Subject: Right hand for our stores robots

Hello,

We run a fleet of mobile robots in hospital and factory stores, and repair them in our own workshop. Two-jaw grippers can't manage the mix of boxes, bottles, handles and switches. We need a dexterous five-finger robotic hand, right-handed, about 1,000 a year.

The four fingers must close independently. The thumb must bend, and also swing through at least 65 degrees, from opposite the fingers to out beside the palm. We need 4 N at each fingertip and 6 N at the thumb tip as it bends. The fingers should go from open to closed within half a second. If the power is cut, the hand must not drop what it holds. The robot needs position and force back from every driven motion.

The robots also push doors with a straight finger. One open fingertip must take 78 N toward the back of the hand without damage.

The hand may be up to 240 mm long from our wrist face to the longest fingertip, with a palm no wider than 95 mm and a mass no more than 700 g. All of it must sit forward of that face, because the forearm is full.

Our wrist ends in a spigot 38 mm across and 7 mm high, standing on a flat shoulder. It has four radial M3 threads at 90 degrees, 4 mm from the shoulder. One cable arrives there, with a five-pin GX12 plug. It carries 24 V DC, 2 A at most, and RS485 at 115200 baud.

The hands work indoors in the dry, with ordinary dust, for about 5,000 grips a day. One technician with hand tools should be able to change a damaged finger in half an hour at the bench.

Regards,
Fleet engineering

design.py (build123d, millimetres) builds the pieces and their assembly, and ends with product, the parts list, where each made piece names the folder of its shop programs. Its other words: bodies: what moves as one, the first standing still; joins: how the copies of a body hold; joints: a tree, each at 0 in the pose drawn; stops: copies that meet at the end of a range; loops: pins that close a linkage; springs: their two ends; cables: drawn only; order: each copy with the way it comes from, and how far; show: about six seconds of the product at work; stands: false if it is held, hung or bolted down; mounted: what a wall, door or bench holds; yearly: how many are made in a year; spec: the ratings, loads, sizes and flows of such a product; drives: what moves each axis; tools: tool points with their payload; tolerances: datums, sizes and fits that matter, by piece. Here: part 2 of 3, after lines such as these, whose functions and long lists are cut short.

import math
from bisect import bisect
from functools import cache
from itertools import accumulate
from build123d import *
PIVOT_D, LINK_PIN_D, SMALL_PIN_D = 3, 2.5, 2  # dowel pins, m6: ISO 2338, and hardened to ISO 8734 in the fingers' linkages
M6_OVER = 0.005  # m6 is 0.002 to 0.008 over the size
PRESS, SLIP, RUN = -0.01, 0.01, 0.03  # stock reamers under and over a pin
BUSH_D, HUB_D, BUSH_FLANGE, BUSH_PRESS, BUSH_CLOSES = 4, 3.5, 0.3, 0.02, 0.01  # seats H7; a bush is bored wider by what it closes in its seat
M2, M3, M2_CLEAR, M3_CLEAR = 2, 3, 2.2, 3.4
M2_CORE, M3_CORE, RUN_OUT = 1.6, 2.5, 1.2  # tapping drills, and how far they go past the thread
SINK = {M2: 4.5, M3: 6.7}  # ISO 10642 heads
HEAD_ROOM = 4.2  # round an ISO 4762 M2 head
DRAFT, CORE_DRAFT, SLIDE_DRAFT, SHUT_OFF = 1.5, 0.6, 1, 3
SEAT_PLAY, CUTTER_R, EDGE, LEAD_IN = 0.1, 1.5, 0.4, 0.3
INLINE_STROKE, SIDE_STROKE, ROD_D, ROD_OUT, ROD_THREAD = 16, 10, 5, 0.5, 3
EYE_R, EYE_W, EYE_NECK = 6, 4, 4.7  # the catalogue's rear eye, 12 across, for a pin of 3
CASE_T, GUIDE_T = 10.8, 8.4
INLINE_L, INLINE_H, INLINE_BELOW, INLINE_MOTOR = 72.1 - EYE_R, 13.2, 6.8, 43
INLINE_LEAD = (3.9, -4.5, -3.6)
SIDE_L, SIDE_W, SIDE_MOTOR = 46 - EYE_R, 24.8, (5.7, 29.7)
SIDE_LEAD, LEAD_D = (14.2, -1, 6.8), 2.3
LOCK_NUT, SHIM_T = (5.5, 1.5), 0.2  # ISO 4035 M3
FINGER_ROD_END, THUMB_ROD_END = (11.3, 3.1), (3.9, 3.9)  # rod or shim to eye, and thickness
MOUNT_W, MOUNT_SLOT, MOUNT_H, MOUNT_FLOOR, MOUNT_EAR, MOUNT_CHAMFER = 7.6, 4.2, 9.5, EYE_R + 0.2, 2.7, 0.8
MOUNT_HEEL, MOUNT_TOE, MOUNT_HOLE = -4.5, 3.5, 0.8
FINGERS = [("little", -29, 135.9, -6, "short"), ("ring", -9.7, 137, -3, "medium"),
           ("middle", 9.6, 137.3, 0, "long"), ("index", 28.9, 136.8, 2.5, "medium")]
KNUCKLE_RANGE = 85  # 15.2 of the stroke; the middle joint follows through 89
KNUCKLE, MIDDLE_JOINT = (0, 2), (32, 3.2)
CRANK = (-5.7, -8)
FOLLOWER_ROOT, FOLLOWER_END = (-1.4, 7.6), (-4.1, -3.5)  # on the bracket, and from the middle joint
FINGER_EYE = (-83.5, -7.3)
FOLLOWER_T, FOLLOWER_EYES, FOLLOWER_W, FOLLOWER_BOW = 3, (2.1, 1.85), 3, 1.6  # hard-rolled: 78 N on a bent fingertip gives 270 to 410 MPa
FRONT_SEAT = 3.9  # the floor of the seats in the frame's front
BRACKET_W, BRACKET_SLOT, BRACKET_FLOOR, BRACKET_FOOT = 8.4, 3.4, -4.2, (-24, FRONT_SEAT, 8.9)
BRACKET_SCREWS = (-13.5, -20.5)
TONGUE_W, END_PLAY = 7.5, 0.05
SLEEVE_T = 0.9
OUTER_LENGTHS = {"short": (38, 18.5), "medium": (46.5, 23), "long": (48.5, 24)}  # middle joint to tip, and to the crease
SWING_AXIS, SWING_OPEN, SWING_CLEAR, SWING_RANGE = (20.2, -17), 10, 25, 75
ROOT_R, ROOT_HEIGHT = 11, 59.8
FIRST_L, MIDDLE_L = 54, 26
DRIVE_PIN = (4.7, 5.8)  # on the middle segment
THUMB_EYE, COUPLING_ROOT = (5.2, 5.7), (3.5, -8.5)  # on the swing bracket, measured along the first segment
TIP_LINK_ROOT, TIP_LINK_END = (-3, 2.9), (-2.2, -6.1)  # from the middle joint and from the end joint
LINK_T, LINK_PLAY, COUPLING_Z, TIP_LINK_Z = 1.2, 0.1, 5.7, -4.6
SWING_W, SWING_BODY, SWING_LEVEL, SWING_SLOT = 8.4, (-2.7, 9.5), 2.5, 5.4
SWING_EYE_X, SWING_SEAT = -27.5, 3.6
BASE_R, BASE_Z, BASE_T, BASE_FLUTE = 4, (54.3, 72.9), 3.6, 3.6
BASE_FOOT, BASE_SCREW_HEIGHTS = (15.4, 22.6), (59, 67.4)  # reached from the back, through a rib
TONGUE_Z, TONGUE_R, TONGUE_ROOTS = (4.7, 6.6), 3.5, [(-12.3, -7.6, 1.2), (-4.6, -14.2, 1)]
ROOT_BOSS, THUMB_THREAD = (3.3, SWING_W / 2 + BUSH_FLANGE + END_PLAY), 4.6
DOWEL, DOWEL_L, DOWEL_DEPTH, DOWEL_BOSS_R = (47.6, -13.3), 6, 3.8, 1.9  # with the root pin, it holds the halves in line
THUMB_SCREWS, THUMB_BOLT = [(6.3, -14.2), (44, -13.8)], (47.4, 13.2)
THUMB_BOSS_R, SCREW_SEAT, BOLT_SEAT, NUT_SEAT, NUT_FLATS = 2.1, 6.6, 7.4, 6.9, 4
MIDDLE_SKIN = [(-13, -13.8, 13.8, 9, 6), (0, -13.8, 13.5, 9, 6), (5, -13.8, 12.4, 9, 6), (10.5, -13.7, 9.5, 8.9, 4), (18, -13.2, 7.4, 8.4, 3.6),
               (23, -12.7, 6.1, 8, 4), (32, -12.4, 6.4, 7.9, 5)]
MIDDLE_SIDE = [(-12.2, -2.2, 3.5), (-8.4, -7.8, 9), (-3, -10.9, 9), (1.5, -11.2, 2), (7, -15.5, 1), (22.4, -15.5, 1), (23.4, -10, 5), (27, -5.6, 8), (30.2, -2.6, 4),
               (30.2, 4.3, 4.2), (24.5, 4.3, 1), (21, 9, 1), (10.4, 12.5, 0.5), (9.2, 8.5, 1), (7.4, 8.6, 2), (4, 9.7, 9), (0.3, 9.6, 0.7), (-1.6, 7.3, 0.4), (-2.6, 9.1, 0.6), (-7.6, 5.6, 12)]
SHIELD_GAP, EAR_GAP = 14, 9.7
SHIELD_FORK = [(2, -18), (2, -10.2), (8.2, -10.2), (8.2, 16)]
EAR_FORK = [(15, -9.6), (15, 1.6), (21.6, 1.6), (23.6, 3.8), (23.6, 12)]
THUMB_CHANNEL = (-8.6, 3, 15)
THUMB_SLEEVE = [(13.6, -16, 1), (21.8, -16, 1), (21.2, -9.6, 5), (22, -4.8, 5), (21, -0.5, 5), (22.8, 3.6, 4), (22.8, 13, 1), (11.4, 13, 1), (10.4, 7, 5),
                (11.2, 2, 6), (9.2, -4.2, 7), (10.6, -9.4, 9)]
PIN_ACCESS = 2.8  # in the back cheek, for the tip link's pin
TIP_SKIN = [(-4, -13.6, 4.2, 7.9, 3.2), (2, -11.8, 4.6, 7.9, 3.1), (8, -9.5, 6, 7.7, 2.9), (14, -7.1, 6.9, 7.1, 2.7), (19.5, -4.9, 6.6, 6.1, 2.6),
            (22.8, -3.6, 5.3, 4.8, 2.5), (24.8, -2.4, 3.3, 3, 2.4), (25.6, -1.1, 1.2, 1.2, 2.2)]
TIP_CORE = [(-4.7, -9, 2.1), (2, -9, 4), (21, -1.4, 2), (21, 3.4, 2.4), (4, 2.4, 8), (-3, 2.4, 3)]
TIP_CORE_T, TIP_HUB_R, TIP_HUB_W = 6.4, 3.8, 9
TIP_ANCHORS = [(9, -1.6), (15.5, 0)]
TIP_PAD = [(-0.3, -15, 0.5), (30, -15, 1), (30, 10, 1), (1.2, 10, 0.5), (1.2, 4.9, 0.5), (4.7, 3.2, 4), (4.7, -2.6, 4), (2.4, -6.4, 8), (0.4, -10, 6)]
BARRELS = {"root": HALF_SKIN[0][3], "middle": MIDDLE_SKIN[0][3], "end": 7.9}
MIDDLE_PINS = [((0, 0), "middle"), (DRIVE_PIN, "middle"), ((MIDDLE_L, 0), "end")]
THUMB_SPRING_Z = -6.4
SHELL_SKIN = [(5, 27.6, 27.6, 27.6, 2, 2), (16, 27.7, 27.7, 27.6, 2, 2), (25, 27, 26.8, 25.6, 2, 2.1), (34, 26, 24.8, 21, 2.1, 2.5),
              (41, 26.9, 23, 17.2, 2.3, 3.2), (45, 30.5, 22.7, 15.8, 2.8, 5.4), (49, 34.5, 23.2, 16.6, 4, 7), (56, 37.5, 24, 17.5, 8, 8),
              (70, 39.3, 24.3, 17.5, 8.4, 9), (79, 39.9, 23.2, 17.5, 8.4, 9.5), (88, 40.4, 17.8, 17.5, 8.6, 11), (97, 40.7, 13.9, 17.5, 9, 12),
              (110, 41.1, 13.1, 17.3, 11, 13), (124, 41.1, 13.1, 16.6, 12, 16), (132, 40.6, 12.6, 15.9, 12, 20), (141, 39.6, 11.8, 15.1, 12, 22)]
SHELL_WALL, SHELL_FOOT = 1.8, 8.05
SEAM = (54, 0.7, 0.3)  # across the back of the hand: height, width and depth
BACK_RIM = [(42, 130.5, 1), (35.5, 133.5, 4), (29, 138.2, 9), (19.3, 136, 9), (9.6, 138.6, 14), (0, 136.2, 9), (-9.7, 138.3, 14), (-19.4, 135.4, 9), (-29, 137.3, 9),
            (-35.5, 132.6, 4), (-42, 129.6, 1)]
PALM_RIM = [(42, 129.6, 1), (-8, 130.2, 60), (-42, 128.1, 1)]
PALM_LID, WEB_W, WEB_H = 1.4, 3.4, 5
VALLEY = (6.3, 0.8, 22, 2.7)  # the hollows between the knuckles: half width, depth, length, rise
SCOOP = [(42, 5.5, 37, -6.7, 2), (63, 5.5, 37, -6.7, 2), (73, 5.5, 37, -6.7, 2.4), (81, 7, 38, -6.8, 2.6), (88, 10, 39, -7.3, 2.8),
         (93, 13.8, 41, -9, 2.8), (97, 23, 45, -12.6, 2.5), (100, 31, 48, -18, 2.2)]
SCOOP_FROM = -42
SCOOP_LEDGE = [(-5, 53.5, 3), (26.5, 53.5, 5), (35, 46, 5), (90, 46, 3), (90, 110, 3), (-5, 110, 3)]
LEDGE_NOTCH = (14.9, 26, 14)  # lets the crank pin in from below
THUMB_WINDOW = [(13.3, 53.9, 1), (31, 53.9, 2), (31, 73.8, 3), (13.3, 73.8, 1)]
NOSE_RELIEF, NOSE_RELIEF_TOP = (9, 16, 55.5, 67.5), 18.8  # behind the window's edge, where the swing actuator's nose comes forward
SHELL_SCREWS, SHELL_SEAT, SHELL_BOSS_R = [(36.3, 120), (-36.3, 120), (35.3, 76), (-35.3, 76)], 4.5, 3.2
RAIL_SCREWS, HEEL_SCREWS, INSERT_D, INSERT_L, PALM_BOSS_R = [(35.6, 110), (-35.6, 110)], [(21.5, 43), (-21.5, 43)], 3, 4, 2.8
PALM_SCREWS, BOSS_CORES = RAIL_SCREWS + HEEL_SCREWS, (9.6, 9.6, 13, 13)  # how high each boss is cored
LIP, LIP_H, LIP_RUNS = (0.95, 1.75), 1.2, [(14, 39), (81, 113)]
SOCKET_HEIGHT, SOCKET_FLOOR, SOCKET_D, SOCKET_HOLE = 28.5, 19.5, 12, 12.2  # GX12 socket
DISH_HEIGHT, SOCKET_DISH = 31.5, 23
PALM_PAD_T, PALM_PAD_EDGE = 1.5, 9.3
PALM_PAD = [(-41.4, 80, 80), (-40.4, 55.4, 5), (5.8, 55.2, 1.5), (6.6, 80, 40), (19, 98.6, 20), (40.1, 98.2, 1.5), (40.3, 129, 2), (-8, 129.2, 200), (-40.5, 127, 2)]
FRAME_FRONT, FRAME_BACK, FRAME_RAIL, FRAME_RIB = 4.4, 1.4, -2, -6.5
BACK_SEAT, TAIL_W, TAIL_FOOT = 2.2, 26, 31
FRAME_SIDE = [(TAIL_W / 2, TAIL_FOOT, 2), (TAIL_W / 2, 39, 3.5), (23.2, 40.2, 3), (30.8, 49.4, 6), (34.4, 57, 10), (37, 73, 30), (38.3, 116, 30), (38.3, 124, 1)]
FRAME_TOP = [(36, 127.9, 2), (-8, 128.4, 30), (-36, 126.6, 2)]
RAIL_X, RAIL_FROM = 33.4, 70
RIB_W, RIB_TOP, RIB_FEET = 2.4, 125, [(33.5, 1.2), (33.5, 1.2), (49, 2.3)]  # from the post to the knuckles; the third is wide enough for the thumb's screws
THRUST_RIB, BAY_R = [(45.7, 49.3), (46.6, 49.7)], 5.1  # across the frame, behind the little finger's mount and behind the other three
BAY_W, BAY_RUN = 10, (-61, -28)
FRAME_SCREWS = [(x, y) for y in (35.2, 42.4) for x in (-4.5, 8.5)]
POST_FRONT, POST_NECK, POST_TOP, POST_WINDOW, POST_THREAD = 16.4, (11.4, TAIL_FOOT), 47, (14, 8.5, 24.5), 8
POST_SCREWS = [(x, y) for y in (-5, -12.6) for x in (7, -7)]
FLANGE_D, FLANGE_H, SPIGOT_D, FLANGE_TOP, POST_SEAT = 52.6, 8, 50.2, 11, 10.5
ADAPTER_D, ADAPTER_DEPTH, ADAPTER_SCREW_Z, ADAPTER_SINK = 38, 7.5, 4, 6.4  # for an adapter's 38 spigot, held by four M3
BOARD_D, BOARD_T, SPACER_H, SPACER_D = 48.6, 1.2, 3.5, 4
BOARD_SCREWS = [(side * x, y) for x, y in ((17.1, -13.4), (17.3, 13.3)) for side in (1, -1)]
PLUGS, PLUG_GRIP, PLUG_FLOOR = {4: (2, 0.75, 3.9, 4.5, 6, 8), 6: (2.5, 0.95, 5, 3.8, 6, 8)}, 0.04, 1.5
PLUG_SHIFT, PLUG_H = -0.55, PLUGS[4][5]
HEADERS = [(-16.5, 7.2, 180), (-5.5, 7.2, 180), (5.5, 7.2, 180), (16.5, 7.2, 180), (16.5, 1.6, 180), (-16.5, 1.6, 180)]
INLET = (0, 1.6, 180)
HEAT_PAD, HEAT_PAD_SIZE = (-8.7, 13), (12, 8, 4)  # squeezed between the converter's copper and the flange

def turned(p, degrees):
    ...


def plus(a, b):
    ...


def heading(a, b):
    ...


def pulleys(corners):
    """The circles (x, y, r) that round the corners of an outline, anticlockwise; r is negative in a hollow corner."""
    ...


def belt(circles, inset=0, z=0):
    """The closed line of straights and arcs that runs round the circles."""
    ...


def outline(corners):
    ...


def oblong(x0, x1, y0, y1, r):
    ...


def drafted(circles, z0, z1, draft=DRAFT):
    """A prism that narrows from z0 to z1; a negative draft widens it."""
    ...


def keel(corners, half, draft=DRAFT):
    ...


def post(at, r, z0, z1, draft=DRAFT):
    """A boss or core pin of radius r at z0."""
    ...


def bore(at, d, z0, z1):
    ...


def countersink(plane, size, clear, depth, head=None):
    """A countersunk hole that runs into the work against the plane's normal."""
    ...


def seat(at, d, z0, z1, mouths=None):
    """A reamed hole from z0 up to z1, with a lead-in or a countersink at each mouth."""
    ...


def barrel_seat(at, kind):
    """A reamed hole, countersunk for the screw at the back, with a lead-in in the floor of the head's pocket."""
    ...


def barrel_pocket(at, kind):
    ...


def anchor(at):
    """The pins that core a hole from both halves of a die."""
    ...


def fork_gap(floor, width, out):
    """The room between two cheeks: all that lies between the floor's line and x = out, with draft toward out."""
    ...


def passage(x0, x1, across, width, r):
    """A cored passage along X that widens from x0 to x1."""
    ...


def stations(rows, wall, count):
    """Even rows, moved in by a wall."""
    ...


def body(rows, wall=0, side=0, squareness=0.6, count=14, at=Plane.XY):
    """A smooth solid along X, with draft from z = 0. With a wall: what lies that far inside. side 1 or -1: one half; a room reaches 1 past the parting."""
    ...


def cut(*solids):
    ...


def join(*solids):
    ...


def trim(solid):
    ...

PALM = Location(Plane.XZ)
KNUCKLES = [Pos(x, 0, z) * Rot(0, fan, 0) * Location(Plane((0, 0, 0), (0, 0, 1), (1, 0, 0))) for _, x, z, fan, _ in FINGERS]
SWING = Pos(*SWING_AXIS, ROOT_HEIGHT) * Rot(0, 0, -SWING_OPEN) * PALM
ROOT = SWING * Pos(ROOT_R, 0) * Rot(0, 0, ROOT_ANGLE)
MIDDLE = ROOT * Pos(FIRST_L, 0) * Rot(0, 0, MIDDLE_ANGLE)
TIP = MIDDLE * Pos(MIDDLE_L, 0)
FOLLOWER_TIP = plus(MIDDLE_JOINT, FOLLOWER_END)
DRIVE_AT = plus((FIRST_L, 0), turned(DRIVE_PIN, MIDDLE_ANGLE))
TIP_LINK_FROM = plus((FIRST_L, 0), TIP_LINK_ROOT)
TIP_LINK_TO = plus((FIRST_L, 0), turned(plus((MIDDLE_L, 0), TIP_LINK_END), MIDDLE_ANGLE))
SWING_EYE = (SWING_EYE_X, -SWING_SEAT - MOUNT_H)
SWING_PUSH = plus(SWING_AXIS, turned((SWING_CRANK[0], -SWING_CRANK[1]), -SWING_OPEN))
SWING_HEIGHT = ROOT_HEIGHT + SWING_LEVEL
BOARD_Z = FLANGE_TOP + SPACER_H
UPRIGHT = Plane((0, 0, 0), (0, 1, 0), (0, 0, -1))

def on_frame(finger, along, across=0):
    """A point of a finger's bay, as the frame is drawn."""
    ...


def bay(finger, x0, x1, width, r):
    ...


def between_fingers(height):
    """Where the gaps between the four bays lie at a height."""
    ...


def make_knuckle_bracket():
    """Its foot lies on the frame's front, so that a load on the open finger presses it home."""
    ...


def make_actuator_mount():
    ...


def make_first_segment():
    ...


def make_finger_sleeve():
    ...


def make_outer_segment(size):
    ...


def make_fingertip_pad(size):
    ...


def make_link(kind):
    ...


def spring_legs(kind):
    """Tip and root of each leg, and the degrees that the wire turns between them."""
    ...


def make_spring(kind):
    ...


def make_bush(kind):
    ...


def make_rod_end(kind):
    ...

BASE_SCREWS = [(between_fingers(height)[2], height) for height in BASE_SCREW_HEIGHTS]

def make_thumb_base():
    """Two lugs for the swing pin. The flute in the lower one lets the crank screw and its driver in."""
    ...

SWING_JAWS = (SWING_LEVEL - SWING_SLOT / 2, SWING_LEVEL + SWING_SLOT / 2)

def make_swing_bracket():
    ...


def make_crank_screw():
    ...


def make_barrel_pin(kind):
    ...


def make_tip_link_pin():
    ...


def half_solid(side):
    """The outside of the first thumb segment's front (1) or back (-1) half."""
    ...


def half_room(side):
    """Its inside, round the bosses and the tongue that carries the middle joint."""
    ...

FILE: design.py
def make_thumb_half(side):
    with BuildPart() as part:
        join(half_solid(side))
        cut(half_room(side))
        cut(barrel_seat((0, 0), "root"), seat((FIRST_L, 0), BUSH_D, -TONGUE_Z[1], TONGUE_Z[1]), bore(THUMB_BOLT, M2_CLEAR, -12, 12))
        cut(bore(DOWEL, SMALL_PIN_D + SLIP, -side, side * DOWEL_DEPTH))
        if side < 0:
            cut(bore(TIP_LINK_FROM, SMALL_PIN_D, -12, 0), *[bore(at, M2_CLEAR, -12, 1) for at in THUMB_SCREWS])
        else:
            cut(*[bore(at, M2, -1, THUMB_THREAD) for at in THUMB_SCREWS], *[bore(at, M2_CORE, THUMB_THREAD, THUMB_THREAD + RUN_OUT) for at in THUMB_SCREWS])
    return part.part


@cache
def middle_skin():
    """Segment and sleeve together."""
    with BuildPart() as part:
        join(body(MIDDLE_SKIN, squareness=0.3, count=20))
        trim(keel(MIDDLE_SIDE, 10))
    return part.part


@cache
def thumb_sleeve_zone():
    with BuildPart() as zone:
        join(keel(THUMB_SLEEVE, 11, -DRAFT))
        cut(body(MIDDLE_SKIN, SLEEVE_T, squareness=0.3, count=20))
    return zone.part


@cache
def middle_solid():
    with BuildPart() as part:
        join(middle_skin())
        cut(thumb_sleeve_zone())
        cut(*[barrel_pocket(at, kind) for at, kind in MIDDLE_PINS])
    return part.part


@cache
def middle_cores():
    y0, y1, split = THUMB_CHANNEL
    return fork_gap(SHIELD_FORK, SHIELD_GAP, -30).fuse(passage(split, 6, (y0, y1), EAR_GAP + 0.4, 0.8)), fork_gap(EAR_FORK, EAR_GAP, 50)


def make_thumb_middle():
    with BuildPart() as part:
        join(middle_solid())
        cut(*middle_cores())
        cut(*[barrel_seat(at, kind) for at, kind in MIDDLE_PINS])
        cut(bore(plus((MIDDLE_L, 0), TIP_LINK_END), PIN_ACCESS, -11, 0))
    return part.part


def make_thumb_sleeve():
    with BuildPart() as part:
        join(middle_skin())
        trim(thumb_sleeve_zone())
    return part.part


@cache
def tip_solid():
    with BuildPart() as part:
        join(keel(TIP_CORE, TIP_CORE_T / 2, 3))
        join(*[post((0, 0), TIP_HUB_R, 0, side * TIP_HUB_W / 2) for side in (1, -1)])
        cut(*[anchor(at) for at in TIP_ANCHORS])
    return part.part


@cache
def tip_pad_solid():
    with BuildPart() as part:
        join(body(TIP_SKIN, count=22))
        trim(keel(TIP_PAD, 9))
    return part.part


TIP_HOLES = [((0, 0), BUSH_D, TIP_HUB_W / 2), (TIP_LINK_END, LINK_PIN_D + PRESS, TIP_CORE_T / 2)]


def make_thumb_tip():
    with BuildPart() as part:
        join(tip_solid())
        cut(*[seat(at, d, -mouth, mouth) for at, d, mouth in TIP_HOLES])
    return part.part


def make_thumb_tip_pad():
    with BuildPart() as part:
        join(tip_pad_solid())
        cut(tip_solid())
    return part.part


# ================================================================ shells and pad
SHELL_ROWS = [(z, -a, a, *rest) for z, a, *rest in SHELL_SKIN]
SHELL_STEPS = 36


@cache
def shell_body(side, wall=0):
    """The back (1) or palm (-1) half of palm and wrist."""
    return body(SHELL_ROWS, wall, side, squareness=0.07, count=SHELL_STEPS, at=UPRIGHT)


def scoop(wall=0):
    rows = [(z, edge, 2 * middle - edge, floor - SCOOP_FROM, n) for z, edge, middle, floor, n in SCOOP]
    ledge = [(x, y, r + wall) for x, y, r in pulleys(SCOOP_LEDGE)]
    return body(rows, -wall, count=20, at=UPRIGHT.offset(SCOOP_FROM)) & drafted(ledge, 2, 32, -1)


def below(rim, drop=0, foot=SHELL_FOOT, wide=46):
    return pulleys([(-wide, foot, 3), (wide, foot, 3), (wide, 120, 3), *[(x, y - drop, r) for x, y, r in rim], (-wide, 120, 3)])


def lips(outer, inner, z0, z1, more=0):
    """Strips that follow the wall along the seam."""
    rows, strips = stations(SHELL_ROWS, 0, 200), []
    for low, high in LIP_RUNS:
        run = [(r[2], r[0]) for r in rows if low - more <= r[0] <= high + more]
        run = run[:-3:5] + run[-1:]
        for side in (1, -1):
            a, b = (Edge.make_spline([Vector(side * (x - inset), y, z0) for x, y in run]) for inset in (outer, inner))
            strips.append(Solid.extrude(Face(Wire([a, b, Edge.make_line(a @ 0, b @ 0), Edge.make_line(a @ 1, b @ 1)])), (0, 0, z1 - z0)))
    return strips


@cache
def back_solid():
    half, depth, length, rise = VALLEY
    top, back = SHELL_SKIN[-1][0], SHELL_SKIN[-1][3]
    r = (half * half + depth * depth) / (2 * depth)
    with BuildPart() as part:
        join(shell_body(1))
        trim(drafted(below(BACK_RIM), 1, -30, CORE_DRAFT))
        for x in between_fingers(top - length / 2):
            cut(Solid.make_cylinder(r, 2 * length, Plane((x, top, -(back - depth + r)), z_dir=(0, -length, -rise))))
        height, width, depth = SEAM
        cut(drafted(pulleys(oblong(-50, 50, height - width / 2, height + width / 2, 0.1)), 1, -30, -0.1) - shell_body(1, depth))
        cut(post((0, DISH_HEIGHT), SOCKET_DISH / 2, -SOCKET_FLOOR, -30, -12), post((0, SOCKET_HEIGHT), SOCKET_HOLE / 2, -SOCKET_FLOOR + SHELL_WALL + 1, -30, -1))
        cut(*[post(at, HEAD_ROOM / 2, -SHELL_SEAT, -20, -1) for at in SHELL_SCREWS])
    return part.part


@cache
def back_room():
    with BuildPart() as room:
        join(shell_body(1, SHELL_WALL))
        join(*lips(LIP[0] - 0.1, SHELL_WALL + 0.8, 0.8, -LIP_H - 0.2, 1))
        trim(drafted(pulleys(oblong(-50, 50, 5.5, 140.8, 3)), 2, -30, 3))
        cut(post((0, DISH_HEIGHT), SOCKET_DISH / 2 + 1.4, -SOCKET_FLOOR + SHELL_WALL, -30, -12))
        cut(*[post(at, SHELL_BOSS_R, FRAME_RAIL, -20, -1) for at in SHELL_SCREWS])
        join(*[post(at, M2_CLEAR / 2 + 0.1, FRAME_RAIL + 0.5, -SHELL_SEAT, 1) for at in SHELL_SCREWS])
        join(post((0, SOCKET_HEIGHT), SOCKET_HOLE / 2, -SOCKET_FLOOR + SHELL_WALL + 1, -SOCKET_FLOOR + SHELL_WALL, -1))
    return room.part


def make_back_shell():
    with BuildPart() as part:
        join(back_solid())
        cut(back_room())
    return part.part


@cache
def palm_solid():
    rim = PALM_RIM[1][1]
    with BuildPart() as part:
        join(shell_body(-1))
        trim(drafted(below(PALM_RIM), -1, 30, CORE_DRAFT))
        for x in between_fingers(rim + WEB_H / 2):  # the webs between the fingers
            foot = rim - 1 + min(x, 0) / 30 - max(x, 0) / 60
            join(Solid.make_loft([belt(pulleys(oblong(x - w / 2, x + w / 2, foot, foot + 1 + h, 1)), 0, z)
                                  for w, h, z in ((WEB_W, WEB_H, 0), (WEB_W - 0.2, WEB_H - 0.3, 5), (WEB_W - 0.8, 1.3, 11.5))], ruled=True))
        cut(scoop())
        cut(drafted(pulleys(THUMB_WINDOW), FRONT_SEAT, 30, -3))
    return part.part


@cache
def palm_room():
    with BuildPart() as room:
        join(shell_body(-1, SHELL_WALL))
        trim(drafted(below(PALM_RIM, PALM_LID, 5.2), -2, 30, 1))
        cut(scoop(SHELL_WALL))
        join(drafted(pulleys(oblong(*NOSE_RELIEF, 1.5)), FRAME_FRONT, NOSE_RELIEF_TOP))
        cut(drafted(pulleys(THUMB_WINDOW), FRONT_SEAT, 30, -3))
        join(*[drafted(pulleys(bay(finger, -11, -5, BRACKET_W + 1.6, 1)), -1, BRACKET_FOOT[2] + 0.5, 3) for finger in FINGERS])
        join(drafted(pulleys(oblong(*LEDGE_NOTCH[:2], 49, 55, 1)), FRAME_FRONT - 1, LEDGE_NOTCH[2], 3))
        cut(*[post(at, PALM_BOSS_R, FRAME_FRONT, 30, -1) for at in PALM_SCREWS])
        for at, height in zip(PALM_SCREWS, BOSS_CORES):
            join(post(at, INSERT_D / 2, FRAME_FRONT - 0.5, FRAME_FRONT + INSERT_L + 1, 0.1))
            join(post(at, INSERT_D / 2 - 0.1, FRAME_FRONT + INSERT_L, height, CORE_DRAFT))
    return room.part


def make_palm_shell():
    with BuildPart() as part:
        join(palm_solid())
        cut(palm_room())
        join(*lips(*LIP, 0.3, -LIP_H))
    return part.part


@cache
def palm_pad_solid():
    with BuildPart() as part:
        join(shell_body(-1, -PALM_PAD_T))
        trim(drafted(pulleys(PALM_PAD), PALM_PAD_EDGE, 28, DRAFT))
    return part.part


def make_palm_pad():
    with BuildPart() as part:
        join(palm_pad_solid())
        cut(shell_body(-1))
    return part.part


# ================================================================ frame and wrist
FRAME = FRAME_SIDE + FRAME_TOP + [(-x, y, r) for x, y, r in FRAME_SIDE[::-1]]
RAILS = [oblong(side * RAIL_X, side * 45, RAIL_FROM, 135, 2) for side in (1, -1)]
RIBS = [[(between_fingers(foot)[k], foot, r), (between_fingers(RIB_TOP)[k], RIB_TOP, RIB_W / 2)] for k, (foot, r) in enumerate(RIB_FEET)]
BAYS = [bay(finger, *BAY_RUN, BAY_W, 3.2) for finger in FINGERS]
THRUST_STEP = between_fingers(THRUST_RIB[0][0])[0]
THRUST_RIBS = [oblong(-45, THRUST_STEP, *THRUST_RIB[0], 0.1), oblong(THRUST_STEP, 45, *THRUST_RIB[1], 0.1)]
# Each seat ends in the thrust rib, where the heel of its mount bears.
BACK_SEATS = [bay(finger, FINGER_EYE[0] + MOUNT_HEEL, FINGER_EYE[0] + MOUNT_TOE + EDGE, MOUNT_W + 2 * CUTTER_R, CUTTER_R + 0.1) for finger in FINGERS]
BRACKET_SEATS = [bay(finger, BRACKET_FOOT[0] - CUTTER_R - 0.1, -4, BRACKET_W + SEAT_PLAY, CUTTER_R + 0.1) for finger in FINGERS]
MOUNT_SEAT = oblong(SWING_EYE_X - 10, SWING_EYE_X + MOUNT_TOE + CUTTER_R + 0.1, SWING_HEIGHT - (MOUNT_W + SEAT_PLAY) / 2, SWING_HEIGHT + (MOUNT_W + SEAT_PLAY) / 2, CUTTER_R + 0.1)
BASE_SEAT = oblong(BASE_FOOT[0] - SEAT_PLAY / 2, BASE_FOOT[1] + SEAT_PLAY / 2, BASE_Z[0] - CUTTER_R - 0.1, BASE_Z[1] + CUTTER_R + 0.1, CUTTER_R + 0.1)
FOOT_SCREWS = [on_frame(finger, x) for finger in FINGERS for x in BRACKET_SCREWS]
EYE_SCREWS = [on_frame(finger, FINGER_EYE[0] + MOUNT_HOLE) for finger in FINGERS]
MOUNT_SCREW = (SWING_EYE_X + MOUNT_HOLE, SWING_HEIGHT)
BACK_SUNK = [*HEEL_SCREWS, MOUNT_SCREW]


def make_palm_frame():
    with BuildPart() as part:
        with BuildSketch(Plane.XY.offset(FRAME_FRONT)):
            add(outline(FRAME))
        extrude(amount=FRAME_RAIL - FRAME_FRONT)
        with BuildSketch(Plane.XY.offset(FRAME_BACK)) as bays:  # four bays between the rails and ribs
            Rectangle(100, 300)
            add([outline(rail) for rail in RAILS + THRUST_RIBS] + [Face(belt(rib)) for rib in RIBS], mode=Mode.SUBTRACT)
            fillet([corner for corner in bays.vertices() if abs(corner.X) < RAIL_X and THRUST_RIB[0][0] - EDGE < corner.Y < THRUST_RIB[1][1] + EDGE], BAY_R)
        extrude(amount=-5, mode=Mode.SUBTRACT)
        for rib in RIBS:
            extrude(Plane.XY.offset(FRAME_BACK) * Face(belt(rib)), FRAME_BACK - FRAME_RIB, dir=(0, 0, -1))
        for shapes, z, depth in ((BAYS, FRAME_BACK, 3), (BACK_SEATS, BACK_SEAT, FRAME_RAIL - BACK_SEAT), ([MOUNT_SEAT], SWING_SEAT, 2), ([BASE_SEAT, *BRACKET_SEATS], FRONT_SEAT, 1)):
            for shape in shapes:
                extrude(Plane.XY.offset(z) * outline(shape), depth, dir=(0, 0, 1), mode=Mode.SUBTRACT)
        cut(*[countersink(Plane((*at, FRAME_FRONT)), M2, M2_CLEAR, 4) for at in EYE_SCREWS])
        cut(*[countersink(Plane((*at, FRAME_BACK), z_dir=(0, 0, -1)), M2, M2_CLEAR, 4) for at in BACK_SUNK])
        cut(*[countersink(Plane((*at, FRAME_BACK), z_dir=(0, 0, -1)), M3, M3_CLEAR, 4) for at in FRAME_SCREWS])
        cut(*[bore(at, M2, FRAME_RAIL, FRAME_FRONT) for at in SHELL_SCREWS + FOOT_SCREWS], *[bore(at, M2_CLEAR, FRAME_RIB, FRAME_FRONT) for at in RAIL_SCREWS + BASE_SCREWS])
    return part.part


POST = oblong(-TAIL_W / 2, TAIL_W / 2, POST_SEAT, POST_TOP, 0.5)
POST_HOLE = oblong(-POST_WINDOW[0] / 2, POST_WINDOW[0] / 2, POST_WINDOW[2] - POST_WINDOW[1] / 2, POST_WINDOW[2] + POST_WINDOW[1] / 2, 3.5)


def make_wrist_post():
    with BuildPart() as part:
        with BuildSketch(Plane.XY.offset(FRAME_BACK)):
            add(outline(POST))
            add(outline(POST_HOLE), mode=Mode.SUBTRACT)
        extrude(amount=POST_FRONT - FRAME_BACK)
        with Locations((0, TAIL_FOOT, FRAME_FRONT)):  # the rebate that the frame stands in
            Box(40, 30, 10, align=(Align.CENTER, Align.MIN, Align.MAX), mode=Mode.SUBTRACT)
        with Locations((0, POST_NECK[1], POST_NECK[0])):
            Box(40, 30, 10, align=(Align.CENTER, Align.MIN, Align.MIN), mode=Mode.SUBTRACT)
        cut(*[bore(at, M3, FRAME_BACK, POST_FRONT) for at in FRAME_SCREWS])
        for x, y in POST_SCREWS:
            cut(Plane.XZ * bore((x, -y), M3, -POST_SEAT, -POST_SEAT - POST_THREAD), Plane.XZ * bore((x, -y), M3_CORE, -POST_SEAT, -POST_SEAT - POST_THREAD - RUN_OUT))
    return part.part


POST_POCKET = oblong(-TAIL_W / 2 - 2, TAIL_W / 2 + 2, -POST_FRONT - SEAT_PLAY / 2, -FRAME_BACK + SEAT_PLAY / 2, 2)
FLANGE_PROFILE = [(0, ADAPTER_DEPTH), (ADAPTER_D / 2, ADAPTER_DEPTH), (ADAPTER_D / 2, EDGE), (ADAPTER_D / 2 + EDGE, 0), (FLANGE_D / 2 - EDGE, 0), (FLANGE_D / 2, EDGE),
                  (FLANGE_D / 2, FLANGE_H), (SPIGOT_D / 2, FLANGE_H), (SPIGOT_D / 2, FLANGE_TOP - EDGE), (SPIGOT_D / 2 - EDGE, FLANGE_TOP), (0, FLANGE_TOP)]
FLANGE_CENTRE, FLANGE_THREAD = 9, 4.5


def make_wrist_flange():
    with BuildPart() as part:
        with BuildSketch(Plane.XZ):
            Polygon(*FLANGE_PROFILE, align=None)
        revolve(axis=Axis.Z)
        cut(bore((0, 0), FLANGE_CENTRE, 0, FLANGE_TOP))
        extrude(Plane.XY.offset(POST_SEAT) * outline(POST_POCKET), 2, dir=(0, 0, 1), mode=Mode.SUBTRACT)
        cut(*[countersink(Plane((*at, ADAPTER_DEPTH), z_dir=(0, 0, -1)), M3, M3_CLEAR, 4) for at in POST_SCREWS])
        for way in (turned((1, 0), 90 * k) for k in range(4)):
            cut(countersink(Plane((way[0] * FLANGE_D / 2, way[1] * FLANGE_D / 2, ADAPTER_SCREW_Z), z_dir=(*way, 0)), M3, M3_CLEAR, 9, ADAPTER_SINK))
        cut(*[bore(at, M2, FLANGE_TOP, FLANGE_TOP - FLANGE_THREAD) for at in BOARD_SCREWS], *[bore(at, M2_CORE, FLANGE_TOP, FLANGE_TOP - FLANGE_THREAD - RUN_OUT) for at in BOARD_SCREWS])
    return part.part


BOARD_SLOT = oblong(-TAIL_W / 2 - 0.6, TAIL_W / 2 + 0.6, -POST_FRONT - 0.6, -FRAME_BACK + 0.6, 1)


def header_pins(header, ways):
    x, y, turn = header
    return [plus((x, y), turned(((k - (ways - 1) / 2) * PLUGS[ways][0], 0), turn)) for k in range(ways)]


def make_main_board():
    with BuildPart() as part:
        with BuildSketch():
            Circle(BOARD_D / 2)
            add(outline(BOARD_SLOT), mode=Mode.SUBTRACT)
            with Locations(*BOARD_SCREWS):
                Circle(M2_CLEAR / 2, mode=Mode.SUBTRACT)
            for headers, ways in ((HEADERS, 4), ([INLET], 6)):
                with Locations(*[pin for header in headers for pin in header_pins(header, ways)]):
                    Circle(PLUGS[ways][1] / 2, mode=Mode.SUBTRACT)
        extrude(amount=BOARD_T)
    return part.part


# ================================================================ bought parts
ROD_GUIDE, NUT_D, NUT_L = 5, 6.4, 2


def rear_eye():
    with BuildPart() as eye:
        Cylinder(EYE_R, EYE_W)
        Hole((PIVOT_D + RUN) / 2)
    return eye.part


def along_x(y0, y1, thickness, r, x0, x1):
    return Solid.extrude(Plane.YZ.offset(x0) * outline(oblong(y0, y1, -thickness / 2, thickness / 2, r)), (x1 - x0, 0, 0))


def rod_room(length, stroke):
    """The guide bore, and the chamber whose ends stop the lead screw's nut."""
    foot = length - ROD_GUIDE - stroke
    return [Plane.YZ * bore((0, 0), ROD_D + 0.05, foot, length), Plane.YZ * bore((0, 0), NUT_D + 0.1, foot, foot + NUT_L + stroke)]

def make_inline_case():
    high = INLINE_BELOW - INLINE_H
    with BuildPart() as part:
        join(rear_eye(), along_x(high, INLINE_BELOW, CASE_T, 2.4, EYE_NECK, INLINE_MOTOR))  # force sensor, motor and reducer
        join(along_x(-CASE_T / 2, CASE_T / 2, GUIDE_T, 1.5, INLINE_MOTOR, INLINE_L - ROD_OUT))  # lead screw and position strip
        for x in (8.4, *range(18, 30, 2), 36):  # seams and cooling grooves
            cut(along_x(high - 1, INLINE_BELOW + 1, CASE_T + 2, 1, x, x + 0.6) - along_x(high + 0.3, INLINE_BELOW - 0.3, CASE_T - 0.6, 2.1, x, x + 0.6))
        join(Plane.YZ * bore(INLINE_LEAD[1:], 3, INLINE_LEAD[0], EYE_NECK))
        cut(*rod_room(INLINE_L, INLINE_STROKE))
    return part.part


def make_side_case(across):
    """The motor lies beside the screw. For the swing the eye stands across and the lead leaves on the other face."""
    rear, front = SIDE_MOTOR
    x, y, z = SIDE_LEAD
    with BuildPart() as part:
        add(rear_eye(), rotation=(90 * across, 0, 0))
        join(along_x(CASE_T / 2 - SIDE_W, CASE_T / 2, CASE_T, 2.6, rear, front))
        join(along_x(-GUIDE_T / 2, GUIDE_T / 2, CASE_T, 2, front, SIDE_L - ROD_OUT))
        with Locations((x + 2, y, (z - 0.4) * (-1 if across else 1))):
            Box(4, 3.4, 3.4)
        cut(*rod_room(SIDE_L, SIDE_STROKE))
    return part.part


def make_actuator_rod(stroke):
    """Along X, with its tapped face at 0."""
    length = ROD_GUIDE + stroke
    with BuildPart() as part:
        join(Plane.YZ * bore((0, 0), ROD_D, -length, 0), Plane.YZ * bore((0, 0), NUT_D, -length, NUT_L - length))
        cut(Plane.YZ * bore((0, 0), M3, 0, -ROD_THREAD - 0.5))
    return part.part


@cache
def make_pin(d, length):
    with BuildPart() as part:
        Cylinder((d + M6_OVER) / 2, length, align=(Align.CENTER, Align.CENTER, Align.MIN))
        chamfer(part.edges().filter_by(GeomType.CIRCLE), d / 10)
    return part.part


def make_tube(outside, inside, length):
    with BuildPart() as part:
        with BuildSketch():
            Circle(outside / 2)
            Circle(inside / 2, mode=Mode.SUBTRACT)
        extrude(amount=length)
    return part.part


def make_screw(size, length, sunk=False):
    head = SINK[size] / 2 if sunk else 1.9
    top = [(head, 0), (size / 2, size / 2 - head)] if sunk else [(head - 0.2, size), (head, size - 0.2), (head, 0), (size / 2, 0)]
    with BuildPart() as part:
        with BuildSketch(Plane.XZ):
            Polygon((0, top[0][1]), *top, (size / 2, 0.25 - length), (size / 2 - 0.25, -length), (0, -length), align=None)
        revolve(axis=Axis.Z)
        with BuildSketch(Plane.XY.offset(top[0][1])):
            RegularPolygon(size / 3 if sunk else 0.75, 6, major_radius=False)
        extrude(amount=-size * (0.4 if sunk else 0.55), mode=Mode.SUBTRACT)
    return part.part


def make_nut(size, flats, height):
    with BuildPart() as part:
        with BuildSketch():
            RegularPolygon(flats / 2, 6, major_radius=False)
            Circle(size / 2, mode=Mode.SUBTRACT)
        extrude(amount=height)
    return part.part


def make_heat_pad():
    with BuildPart() as part:
        Box(*HEAT_PAD_SIZE, align=(Align.CENTER, Align.CENTER, Align.MIN))
    return part.part


def make_insert():
    with BuildPart() as part:
        join(bore((0, 0), INSERT_D, 0, -INSERT_L))
        Hole(M2 / 2)
    return part.part


SOCKET_CUPS, SOCKET_TAIL = [turned((2.8, 0), 90 + 72 * k) for k in range(5)], -9


def make_socket():
    """GX12, five pins; the panel's face is at z = 0."""
    with BuildPart() as part:
        join(bore((0, 0), SOCKET_D, -6.5, 9), bore((0, 0), 15, 0, 1.8))
        cut(bore((0, 0), 9.6, 3, 9))
        join(*[bore(at, 1, 3, 8) for at in SOCKET_CUPS], *[bore(at, 1.4, -6.5, SOCKET_TAIL) for at in SOCKET_CUPS])
        with Locations((0, -4.6, 6)):  # the key
            Box(1.4, 1.2, 6)
    return part.part


def plug_plan(ways, play=0):
    """A plug's nose, with the rib that lets it in one way only."""
    pitch, _, ends, width, _, _ = PLUGS[ways]
    with BuildSketch() as plan:
        with Locations((0, PLUG_SHIFT)):
            Rectangle((ways - 1) * pitch + ends - 1.1 + play, width - 1.1 + play)
        with Locations((0, PLUG_SHIFT + width / 2 - 0.4)):
            Rectangle((ways - 1) * pitch - 1 + play, 1)
    return plan.sketch


def make_header(ways):
    pitch, _, ends, width, height, _ = PLUGS[ways]
    with BuildPart() as part:
        with Locations((0, PLUG_SHIFT)):
            Box((ways - 1) * pitch + ends, width, height, align=(Align.CENTER, Align.CENTER, Align.MIN))
        extrude(Plane.XY.offset(PLUG_FLOOR) * plug_plan(ways), height, mode=Mode.SUBTRACT)
        join(*[bore(at, 0.6, 0, -3) for at in header_pins((0, 0, 0), ways)])
    return part.part


def make_plug(ways):
    pitch, _, ends, width, height, mated = PLUGS[ways]
    with BuildPart() as part:
        extrude(Plane.XY.offset(PLUG_FLOOR) * plug_plan(ways, PLUG_GRIP), height - PLUG_FLOOR)
        with Locations((0, PLUG_SHIFT, height)):
            Box((ways - 1) * pitch + ends - 0.1, width - 0.1, mated - height, align=(Align.CENTER, Align.CENTER, Align.MIN))
    return part.part


# ================================================================ assembly
def spot(place, x=0, y=0, z=0):
    return [round(v, 4) for v in (place * Pos(x, y, z)).position]


def way(place, x=0, y=0, z=0):
    return [round(v, 5) for v in (place * Pos(x, y, z)).position - place.position]


def aimed(place, start, end, z=0):
    """At start, with X toward end."""
    return place * Pos(*start, z) * Rot(0, 0, heading(start, end))


def pin_at(place, at, length, z=0):
    return place * Pos(*at, z - length / 2)


FROM_BACK = Rot(180, 0, 0)


def bushes_at(place, at, width):
    """A bush in each face of a part of that width."""
    return [place * Pos(*at, width / 2), place * Pos(*at, -width / 2) * FROM_BACK]


OUTERS = [knuckle * Pos(*MIDDLE_JOINT) for knuckle in KNUCKLES]
FINGER_CASES = [aimed(knuckle, FINGER_EYE, CRANK) for knuckle in KNUCKLES]
FINGER_RODS = [case * Pos(math.dist(FINGER_EYE, CRANK) - FINGER_ROD_END[0], 0) for case in FINGER_CASES]
THUMB_CASE = aimed(ROOT, THUMB_EYE, DRIVE_AT)
THUMB_ROD = THUMB_CASE * Pos(math.dist(THUMB_EYE, DRIVE_AT) - THUMB_ROD_END[0] - SHIM_T, 0)
SWING_CASE = aimed(Pos(0, 0, SWING_HEIGHT), SWING_EYE, SWING_PUSH)
SWING_ROD = SWING_CASE * Pos(math.dist(SWING_EYE, SWING_PUSH) - THUMB_ROD_END[0] - SHIM_T, 0)
ALONG_X = Rot(0, 90, 0)
THUMB_JOINTS = [(ROOT, (0, 0), "root"), *[(MIDDLE, at, kind) for at, kind in MIDDLE_PINS]]
THUMB_SPRING = ROOT * Pos(0, 0, THUMB_SPRING_Z)
SWING_MOUNT = Pos(*SWING_EYE, SWING_HEIGHT)
SOCKET = Pos(0, SOCKET_FLOOR, SOCKET_HEIGHT) * Rot(-90, 0, 0)
SOCKETS = [Pos(x, y, BOARD_Z + BOARD_T) * Rot(0, 0, turn) for x, y, turn in (*HEADERS, INLET)]
ORIGIN = Location()

if __name__ == "__main__":
    outers = {size: make_outer_segment(size) for size in OUTER_LENGTHS}
    pads = {size: make_fingertip_pad(size) for size in OUTER_LENGTHS}
    bracket, first, sleeve, follower, spring = make_knuckle_bracket(), make_first_segment(), make_finger_sleeve(), make_link("follower"), make_spring("finger")
    mount, case, long_rod, short_rod = make_actuator_mount(), make_inline_case(), make_actuator_rod(INLINE_STROKE), make_actuator_rod(SIDE_STROKE)
    long_end, short_end, lock_nut, shim = make_rod_end("finger"), make_rod_end("thumb"), make_nut(M3, *LOCK_NUT), make_tube(ROD_D, M3 + 0.1, SHIM_T)
    bush, finger_bush, middle_pin = make_bush("thumb"), make_bush("finger"), make_barrel_pin("middle")
    spacer, insert, header, plug = make_tube(SPACER_D, M2_CLEAR, SPACER_H), make_insert(), make_header(4), make_plug(4)
    sunk_5, sunk_6, sunk_8, sunk_m3 = make_screw(M2, 5, True), make_screw(M2, 6, True), make_screw(M2, 8, True), make_screw(M3, 10, True)
    cap_8, cap_10, cap_14 = make_screw(M2, 8), make_screw(M2, 10), make_screw(M2, 14)
    assembly = Compound(children=[
        ORIGIN * make_wrist_flange(),  # Wrist flange-1
        PALM * make_wrist_post(),  # Wrist post-1
        PALM * make_palm_frame(),  # Palm frame-1
        PALM * make_back_shell(),  # Back shell-1
        PALM * make_palm_shell(),  # Palm shell-1
        PALM * make_palm_pad(),  # Palm pad-1
        *[PALM * Pos(*at, FRAME_FRONT) * FROM_BACK * insert for at in PALM_SCREWS],  # Threaded insert
        *[PALM * Pos(*at, -SHELL_SEAT) * FROM_BACK * cap_8 for at in SHELL_SCREWS],  # Shell screw
        *[PALM * Pos(*at, BRACKET_FOOT[2]) * sunk_8 for at in FOOT_SCREWS],  # Bracket screw
        *[PALM * Pos(*at, FRAME_FRONT) * sunk_5 for at in EYE_SCREWS],  # Mount screw
        PALM * Pos(*MOUNT_SCREW, FRAME_BACK) * FROM_BACK * sunk_5,  # Mount screw-5
        *[PALM * Pos(*at, FRAME_BACK) * FROM_BACK * sunk_6 for at in HEEL_SCREWS],  # Heel screw
        *[PALM * Pos(*at, FRAME_RAIL) * FROM_BACK * cap_10 for at in RAIL_SCREWS],  # Rail screw
        *[PALM * Pos(*at, FRAME_RIB) * FROM_BACK * cap_14 for at in BASE_SCREWS],  # Base screw
        *[PALM * Pos(*at, FRAME_BACK) * FROM_BACK * sunk_m3 for at in FRAME_SCREWS],  # Post screw
        *[Pos(*at, ADAPTER_DEPTH) * FROM_BACK * sunk_m3 for at in POST_SCREWS],  # Post screw
        Pos(0, 0, BOARD_Z) * make_main_board(),  # Main board-1
        Pos(*HEAT_PAD, FLANGE_TOP) * make_heat_pad(),  # Thermal pad-1
        *[Pos(*at, FLANGE_TOP) * spacer for at in BOARD_SCREWS],  # Board spacer
        *[Pos(*at, BOARD_Z + BOARD_T) * cap_8 for at in BOARD_SCREWS],  # Board screw
        *[place * header for place in SOCKETS[:6]],  # Actuator header
        *[place * plug for place in SOCKETS[:6]],  # Actuator plug
        SOCKETS[6] * make_header(6),  # Inlet header-1
        SOCKETS[6] * make_plug(6),  # Inlet plug-1
        SOCKET * make_socket(),  # Wrist socket-1
        SOCKET * Pos(0, 0, -SHELL_WALL - 2.5) * make_nut(SOCKET_D, 14, 2.5),  # Socket nut-1
        *[place * bracket for place in KNUCKLES],  # Knuckle bracket
        *[place * first for place in KNUCKLES],  # First finger segment
        *[place * sleeve for place in KNUCKLES],  # Finger sleeve
        OUTERS[0] * outers["short"],  # Outer finger segment short-1
        *[place * outers["medium"] for place in OUTERS[1::2]],  # Outer finger segment medium
        OUTERS[2] * outers["long"],  # Outer finger segment long-1
        OUTERS[0] * pads["short"],  # Fingertip pad short-1
        *[place * pads["medium"] for place in OUTERS[1::2]],  # Fingertip pad medium
        OUTERS[2] * pads["long"],  # Fingertip pad long-1
        *[aimed(place, FOLLOWER_ROOT, FOLLOWER_TIP, -FOLLOWER_T / 2) * follower for place in KNUCKLES],  # Follower link
        *[place * spring for place in OUTERS],  # Return spring
        *[place * case for place in FINGER_CASES],  # Finger actuator
        *[place * long_rod for place in FINGER_RODS],  # Finger actuator rod
        *[place * long_end for place in FINGER_RODS],  # Finger rod end
        *[place * Rot(90, 0, 0) * ALONG_X * lock_nut for place in FINGER_RODS],  # Lock nut
        *[place * Pos(*FINGER_EYE) * mount for place in KNUCKLES],  # Actuator mount
        SWING_MOUNT * mount,  # Actuator mount-5
        *[pin_at(place, at, 14) * make_pin(PIVOT_D, 14) for at in (KNUCKLE, MIDDLE_JOINT) for place in KNUCKLES],  # Joint pin
        *[pin_at(place, CRANK, 14) * make_pin(PIVOT_D, 14) for place in KNUCKLES],  # Crank pin
        *[pin_at(place, FOLLOWER_ROOT, 8) * make_pin(LINK_PIN_D, 8) for place in KNUCKLES],  # Link pin
        *[pin_at(place, FOLLOWER_TIP, 8) * make_pin(SMALL_PIN_D, 8) for place in KNUCKLES],  # Follower pin
        *[pin_at(place, (0, 0), 8) * make_pin(PIVOT_D, 8) for place in (*FINGER_CASES, SWING_CASE, THUMB_CASE)],  # Eye pin
        *[hole * finger_bush for place in KNUCKLES for at, width in ((KNUCKLE, BRACKET_W), (MIDDLE_JOINT, TONGUE_W)) for hole in bushes_at(place, at, width)],  # Finger bush
        *[hole * bush for hole in bushes_at(Pos(0, 0, ROOT_HEIGHT + sum(SWING_BODY) / 2), SWING_AXIS, SWING_BODY[1] - SWING_BODY[0])],  # Thumb bush
        *[hole * bush for place, width in ((ROOT, SWING_W), (MIDDLE, 2 * TONGUE_Z[1]), (TIP, TIP_HUB_W)) for hole in bushes_at(place, (0, 0), width)],  # Thumb bush
        ORIGIN * make_thumb_base(),  # Thumb base-1
        SWING_CASE * Rot(-90, 0, 0) * make_side_case(True),  # Swing actuator-1
        SWING_ROD * short_rod,  # Swing actuator rod-1
        THUMB_CASE * make_side_case(False),  # Thumb actuator-1
        THUMB_ROD * short_rod,  # Thumb actuator rod-1
        *[place * ALONG_X * shim for place in (SWING_ROD, THUMB_ROD)],  # Rod shim
        *[place * Pos(SHIM_T, 0) * short_end for place in (SWING_ROD, THUMB_ROD)],  # Thumb rod end
        SWING * make_swing_bracket(),  # Swing bracket-1
        pin_at(ORIGIN, SWING_AXIS, 18, sum(BASE_Z) / 2) * make_pin(PIVOT_D, 18),  # Swing pin-1
        Pos(*SWING_PUSH, ROOT_HEIGHT + SWING_JAWS[1]) * make_crank_screw(),  # Swing crank screw-1
        ROOT * make_barrel_pin("root"),  # Thumb root pin-1
        *[MIDDLE * Pos(*at) * middle_pin for at in ((0, 0), DRIVE_PIN)],  # Thumb middle pin
        TIP * make_barrel_pin("end"),  # Thumb end pin-1
        *[place * Pos(*at, -BARRELS[kind]) * FROM_BACK * sunk_5 for place, at, kind in THUMB_JOINTS],  # Pin screw
        pin_at(ROOT, COUPLING_ROOT, 14, -LINK_PLAY) * make_pin(LINK_PIN_D, 14),  # Coupling pin-1
        ROOT * Pos(*COUPLING_ROOT, COUPLING_Z) * FROM_BACK * make_bush("root hub"),  # Link root hub-1
        ROOT * Pos(*DRIVE_AT, COUPLING_Z) * FROM_BACK * make_bush("drive hub"),  # Link drive hub-1
        ROOT * Pos(*TIP_LINK_FROM, -TONGUE_Z[0]) * make_tip_link_pin(),  # Tip link pin-1
        pin_at(TIP, TIP_LINK_END, 8, -0.75) * make_pin(LINK_PIN_D, 8),  # Link pin-5
        THUMB_SPRING * make_spring("thumb"),  # Thumb spring-1
        pin_at(ROOT, DOWEL, DOWEL_L) * make_pin(SMALL_PIN_D, DOWEL_L),  # Thumb dowel-1
        ROOT * make_thumb_half(1),  # Thumb front half-1
        ROOT * make_thumb_half(-1),  # Thumb back half-1
        *[ROOT * Pos(*at, -SCREW_SEAT) * FROM_BACK * cap_10 for at in THUMB_SCREWS],  # Thumb screw
        ROOT * Pos(*THUMB_BOLT, -BOLT_SEAT) * FROM_BACK * make_screw(M2, 16),  # Thumb bolt-1
        ROOT * Pos(*THUMB_BOLT, NUT_SEAT) * make_nut(M2, NUT_FLATS, 1.6),  # Thumb nut-1
        aimed(ROOT, COUPLING_ROOT, DRIVE_AT, COUPLING_Z) * make_link("coupling"),  # Thumb coupling link-1
        aimed(ROOT, TIP_LINK_FROM, TIP_LINK_TO, TIP_LINK_Z) * make_link("tip"),  # Thumb tip link-1
        MIDDLE * make_thumb_middle(),  # Thumb middle segment-1
        MIDDLE * make_thumb_sleeve(),  # Thumb sleeve-1
        TIP * make_thumb_tip(),  # Thumb tip segment-1
        TIP * make_thumb_tip_pad(),  # Thumb tip pad-1
    ])


# ================================================================ product
def made(folder, material, finish, **more):
    return {"folder": folder, "material": material, "finish": finish, **more}


def thread(male, d, pitch, start, end):
    return {"male": male, "d": d, "pitch": pitch, "from": start, "to": end}


def copies(name, *numbers):
    return [f"{name}-{n}" for n in numbers]


def put(names, way_in=None, travel=30):
    return {"put": [names] if isinstance(names, str) else names, **({"from": way_in, "travel": travel} if way_in else {})}


def hinge(name, on, moves, place, at=(0, 0), **more):
    return {"name": name, "type": "hinge", "on": on, "moves": moves, "at": spot(place, *at), "axis": way(place, z=1), **more}


def slide(name, on, moves, case, rod, closed, stroke):
    out = math.dist(spot(case), spot(rod)) - closed
    return {"name": name, "type": "slide", "on": on, "moves": moves, "at": spot(rod), "axis": way(case, 1), "range": [round(-out, 2), round(stroke - out, 2)]}


def loop(a, b, place, at=(0, 0)):
    return {"between": [a, b], "at": spot(place, *at), "axis": way(place, z=1)}


def hooked(copy, kind, place, *ends):
    return {"copy": copy, **{key: [end, spot(place, *tip)] for key, end, (tip, _) in zip(("from", "to"), ends, spring_legs(kind)[0])}}


def pose(seconds, *angles):
    return {"move": dict(zip([finger[0] for finger in FINGERS] + ["thumb swing", "thumb bend"], angles)), "seconds": seconds}


UP, DOWN, BACK, FRONT = [0, 0, 1], [0, 0, -1], [0, 1, 0], [0, -1, 0]
DIE_CAST, RUBBER, WHITE, STAINLESS = "aluminium A380", "rubber NBR", "#f0f0f2 paint", "stainless steel 304"
BRONZE, FREE_STAINLESS, SPRING_WIRE = "phosphor bronze", "stainless steel 303", "stainless spring steel 301"
SERVO = "micro linear servo actuator, {}, 8 V 2 A peak, {} mm stroke, {} N, {} mm/s, with potentiometer, force sensor and driver"
INLINE = SERVO.format("in-line", INLINE_STROKE, 56, 36)
THUMB_SERVO, SWING_SERVO = SERVO.format("side by side", SIDE_STROKE, 105, 13), SERVO.format("side by side, eye across", SIDE_STROKE, 56, 26)
CASE = {"material": "aluminium 6061-T6", "finish": "aluminium"}
ROD = {"material": STAINLESS, "finish": "stainless steel", "threads": [thread(False, M3, 0.5, [0, 0, 0], [-ROD_THREAD - 0.5, 0, 0])]}
# The fingers' leads dip toward the frame, under the back shell's neck; the little finger's passes outside its mount.
LITTLE_LEAD = [["palm", [-25.1, 8.4, 47.3], [0.1, -0.9, -1]], ["palm", [-20.4, 3.4, 40.5], [0.9, -0.2, -1]]]

# Rubber is vulcanised onto its segment in the mould, on metal that was masked from the paint, blasted and primed; the tips' pads also pass through anchor holes.
# On a bent finger, 78 N at the pad sends up to 880 N through crank pin, actuator and mount into the thrust rib. The linkage bears that, but there is no overload release,
# and the actuator is made for 78 N: a bent finger is rated for its grip alone.
# Torques are those at mid-stroke, stalled 1.4 times the rated; at the ends of the stroke the cranks give up to two fifths less
bodies, joins, joints, stops, loops, springs, drives, cables, finger_groups, finger_steps = {"palm": []}, [], [], [], [], [], [], [], [], []
for n, ((name, _, _, _, size), knuckle, outer, case, rod) in enumerate(zip(FINGERS, KNUCKLES, OUTERS, FINGER_CASES, FINGER_RODS), 1):
    copy = f"{size}-{2 if name == 'index' else 1}"
    segment, tip, pad, foot = f"First finger segment-{n}", f"Outer finger segment {copy}", f"Fingertip pad {copy}", f"Knuckle bracket-{n}"
    rings, pins = copies("Finger bush", *range(4 * n - 3, 4 * n + 1)), [*copies("Joint pin", n, n + 4), f"Crank pin-{n}"]
    side, other, down, along = way(knuckle, z=1), way(knuckle, z=-1), way(knuckle, -1), way(aimed(knuckle, FOLLOWER_TIP, FOLLOWER_ROOT), 1)
    bodies |= {f"{name} first": [segment, f"Finger sleeve-{n}", *pins], f"{name} outer": [tip, pad, *rings[2:], f"Follower pin-{n}"], f"{name} follower": [f"Follower link-{n}"],
               f"{name} actuator": [f"Finger actuator-{n}"], f"{name} rod": [f"Finger actuator rod-{n}", f"Finger rod end-{n}", f"Lock nut-{n}"]}
    joins += [[f"Finger sleeve-{n}", segment, "overmould"], [pad, tip, "overmould"], *[[ring, host, "press"] for ring, host in zip(rings, (foot, foot, tip, tip))],
              *[[pin, segment, "press"] for pin in pins], [f"Link pin-{n}", foot, "press"], [f"Eye pin-{n}", f"Actuator mount-{n}", "press"]]
    joints += [hinge(name, "palm", f"{name} first", knuckle, KNUCKLE, range=[0, KNUCKLE_RANGE]), hinge(f"{name} middle joint", f"{name} first", f"{name} outer", outer),
               hinge(f"{name} follower", "palm", f"{name} follower", knuckle, FOLLOWER_ROOT), hinge(f"{name} eye", "palm", f"{name} actuator", case),
               slide(f"{name} stroke", f"{name} actuator", f"{name} rod", case, rod, INLINE_L, INLINE_STROKE)]
    stops.append({"joint": name, "at": 0, "between": [segment, foot]})
    loops += [loop(f"{name} follower", f"{name} outer", outer, FOLLOWER_END), loop(f"{name} rod", f"{name} first", knuckle, CRANK)]
    springs.append(hooked(f"Return spring-{n}", "finger", outer, f"{name} first", f"{name} outer"))
    drives.append({"joint": name, "by": [f"Finger actuator-{n}", f"Finger actuator rod-{n}"], "rated": 0.62, "peak": 0.88, "speed": 200})
    leaves, lands = spot(case, *INLINE_LEAD), spot(SOCKETS[n - 1], 0, PLUG_SHIFT, PLUG_H)
    past_eye = LITTLE_LEAD if name == "little" else [["palm", [(3 * leaves[0] + lands[0]) / 4, 10, 45.5], [(lands[0] - leaves[0]) / 15, -0.7, -1]]]
    cables.append({"d": LEAD_D, "finish": "black rubber", "through": [[f"{name} actuator", leaves, way(case, -1)], *past_eye, ["palm", lands, DOWN]]})
    finger_groups += [
        {"group": f"{name} first segment", "steps": [put(segment), put(f"Finger sleeve-{n}", way(knuckle, y=1), 20)]},
        {"group": f"{name} bracket", "steps": [put(foot), put(rings[0], side, 8), put(rings[1], other, 8)]},
        {"group": f"{name} drive", "steps": [put([f"Finger actuator-{n}", f"Finger actuator rod-{n}"]), put(f"@{name} rod end", way(case, 1), 8),
                                             put(f"Actuator mount-{n}", way(knuckle, y=1), 12), put(f"Eye pin-{n}", side, 12)]},
        {"group": f"{name} finger", "steps": [put(tip), put(pad, way(knuckle, 1, 1), 25), put(f"Return spring-{n}", down, 20), put(rings[2], side, 8), put(rings[3], other, 8),
                                              put(f"Follower link-{n}", down, 12), put(f"Follower pin-{n}", side, 14),
                                              {**put(f"@{name} first segment", along, 45), "turn": {"at": spot(outer), "axis": side, "angle": -10}},
                                              put(pins[1], side, 18), put(f"@{name} bracket", down, 18), put(f"Link pin-{n}", side, 14),
                                              put(pins[0], side, 18), put(f"@{name} drive", way(knuckle, y=-1), 20), put(pins[2], side, 18)]}]
    finger_groups.insert(-2, {"group": f"{name} rod end", "steps": [put(f"Finger rod end-{n}"), put(f"Lock nut-{n}", way(case, -1), 8)]})
    # A finger slides down over the frame's edge, its foot in front and its actuator behind, and the mount drops into its seat.
    finger_steps.append({**put(f"@{name} finger", way(knuckle, 1), 95), "turn": {"at": spot(knuckle, *BRACKET_FOOT[:2]), "axis": side, "angle": 1.5}})

THUMB_FRONT, THUMB_BACK = way(ROOT, z=1), way(ROOT, z=-1)
bodies |= {"swing actuator": ["Swing actuator-1"], "swing rod": ["Swing actuator rod-1", "Rod shim-1", "Thumb rod end-1"],
           "swing bracket": ["Swing bracket-1", "Swing crank screw-1", "Eye pin-6", "Coupling pin-1", *copies("Thumb bush", 1, 2, 3, 4)],
           "thumb first": ["Thumb front half-1", "Thumb back half-1", *copies("Thumb screw", 1, 2), "Thumb bolt-1", "Thumb nut-1", "Thumb dowel-1",
                           "Thumb root pin-1", "Pin screw-1", "Tip link pin-1", *copies("Thumb bush", 5, 6)],
           "thumb middle": ["Thumb middle segment-1", "Thumb sleeve-1", *copies("Thumb middle pin", 1, 2), "Thumb end pin-1", *copies("Pin screw", 2, 3, 4)],
           "thumb tip": ["Thumb tip segment-1", "Thumb tip pad-1", "Link pin-5", *copies("Thumb bush", 7, 8)],
           "thumb actuator": ["Thumb actuator-1"], "thumb rod": ["Thumb actuator rod-1", "Rod shim-2", "Thumb rod end-2"],
           "coupling link": ["Thumb coupling link-1", "Link root hub-1", "Link drive hub-1"], "tip link": ["Thumb tip link-1"]}
joins += [["Palm pad-1", "Palm shell-1", "glue"], ["Thermal pad-1", "Wrist flange-1", "glue"], *[[insert, "Palm shell-1", "press"] for insert in copies("Threaded insert", 1, 2, 3, 4)],
          *[[f"Actuator header-{n}", "Main board-1", "solder"] for n in range(1, 7)], *[[f"Actuator plug-{n}", f"Actuator header-{n}", "press"] for n in range(1, 7)],
          ["Inlet header-1", "Main board-1", "solder"], ["Inlet plug-1", "Inlet header-1", "press"],
          ["Swing pin-1", "Thumb base-1", "press"], ["Eye pin-5", "Actuator mount-5", "press"], *[[part, "Swing bracket-1", "press"] for part in bodies["swing bracket"][2:]],
          ["Thumb bush-5", "Thumb front half-1", "press"], *[[part, "Thumb back half-1", "press"] for part in ("Thumb bush-6", "Tip link pin-1")],
          *[[hub, "Thumb coupling link-1", "press"] for hub in bodies["coupling link"][1:]], ["Thumb sleeve-1", "Thumb middle segment-1", "overmould"],
          ["Thumb tip pad-1", "Thumb tip segment-1", "overmould"], *[[part, "Thumb tip segment-1", "press"] for part in bodies["thumb tip"][2:]]]
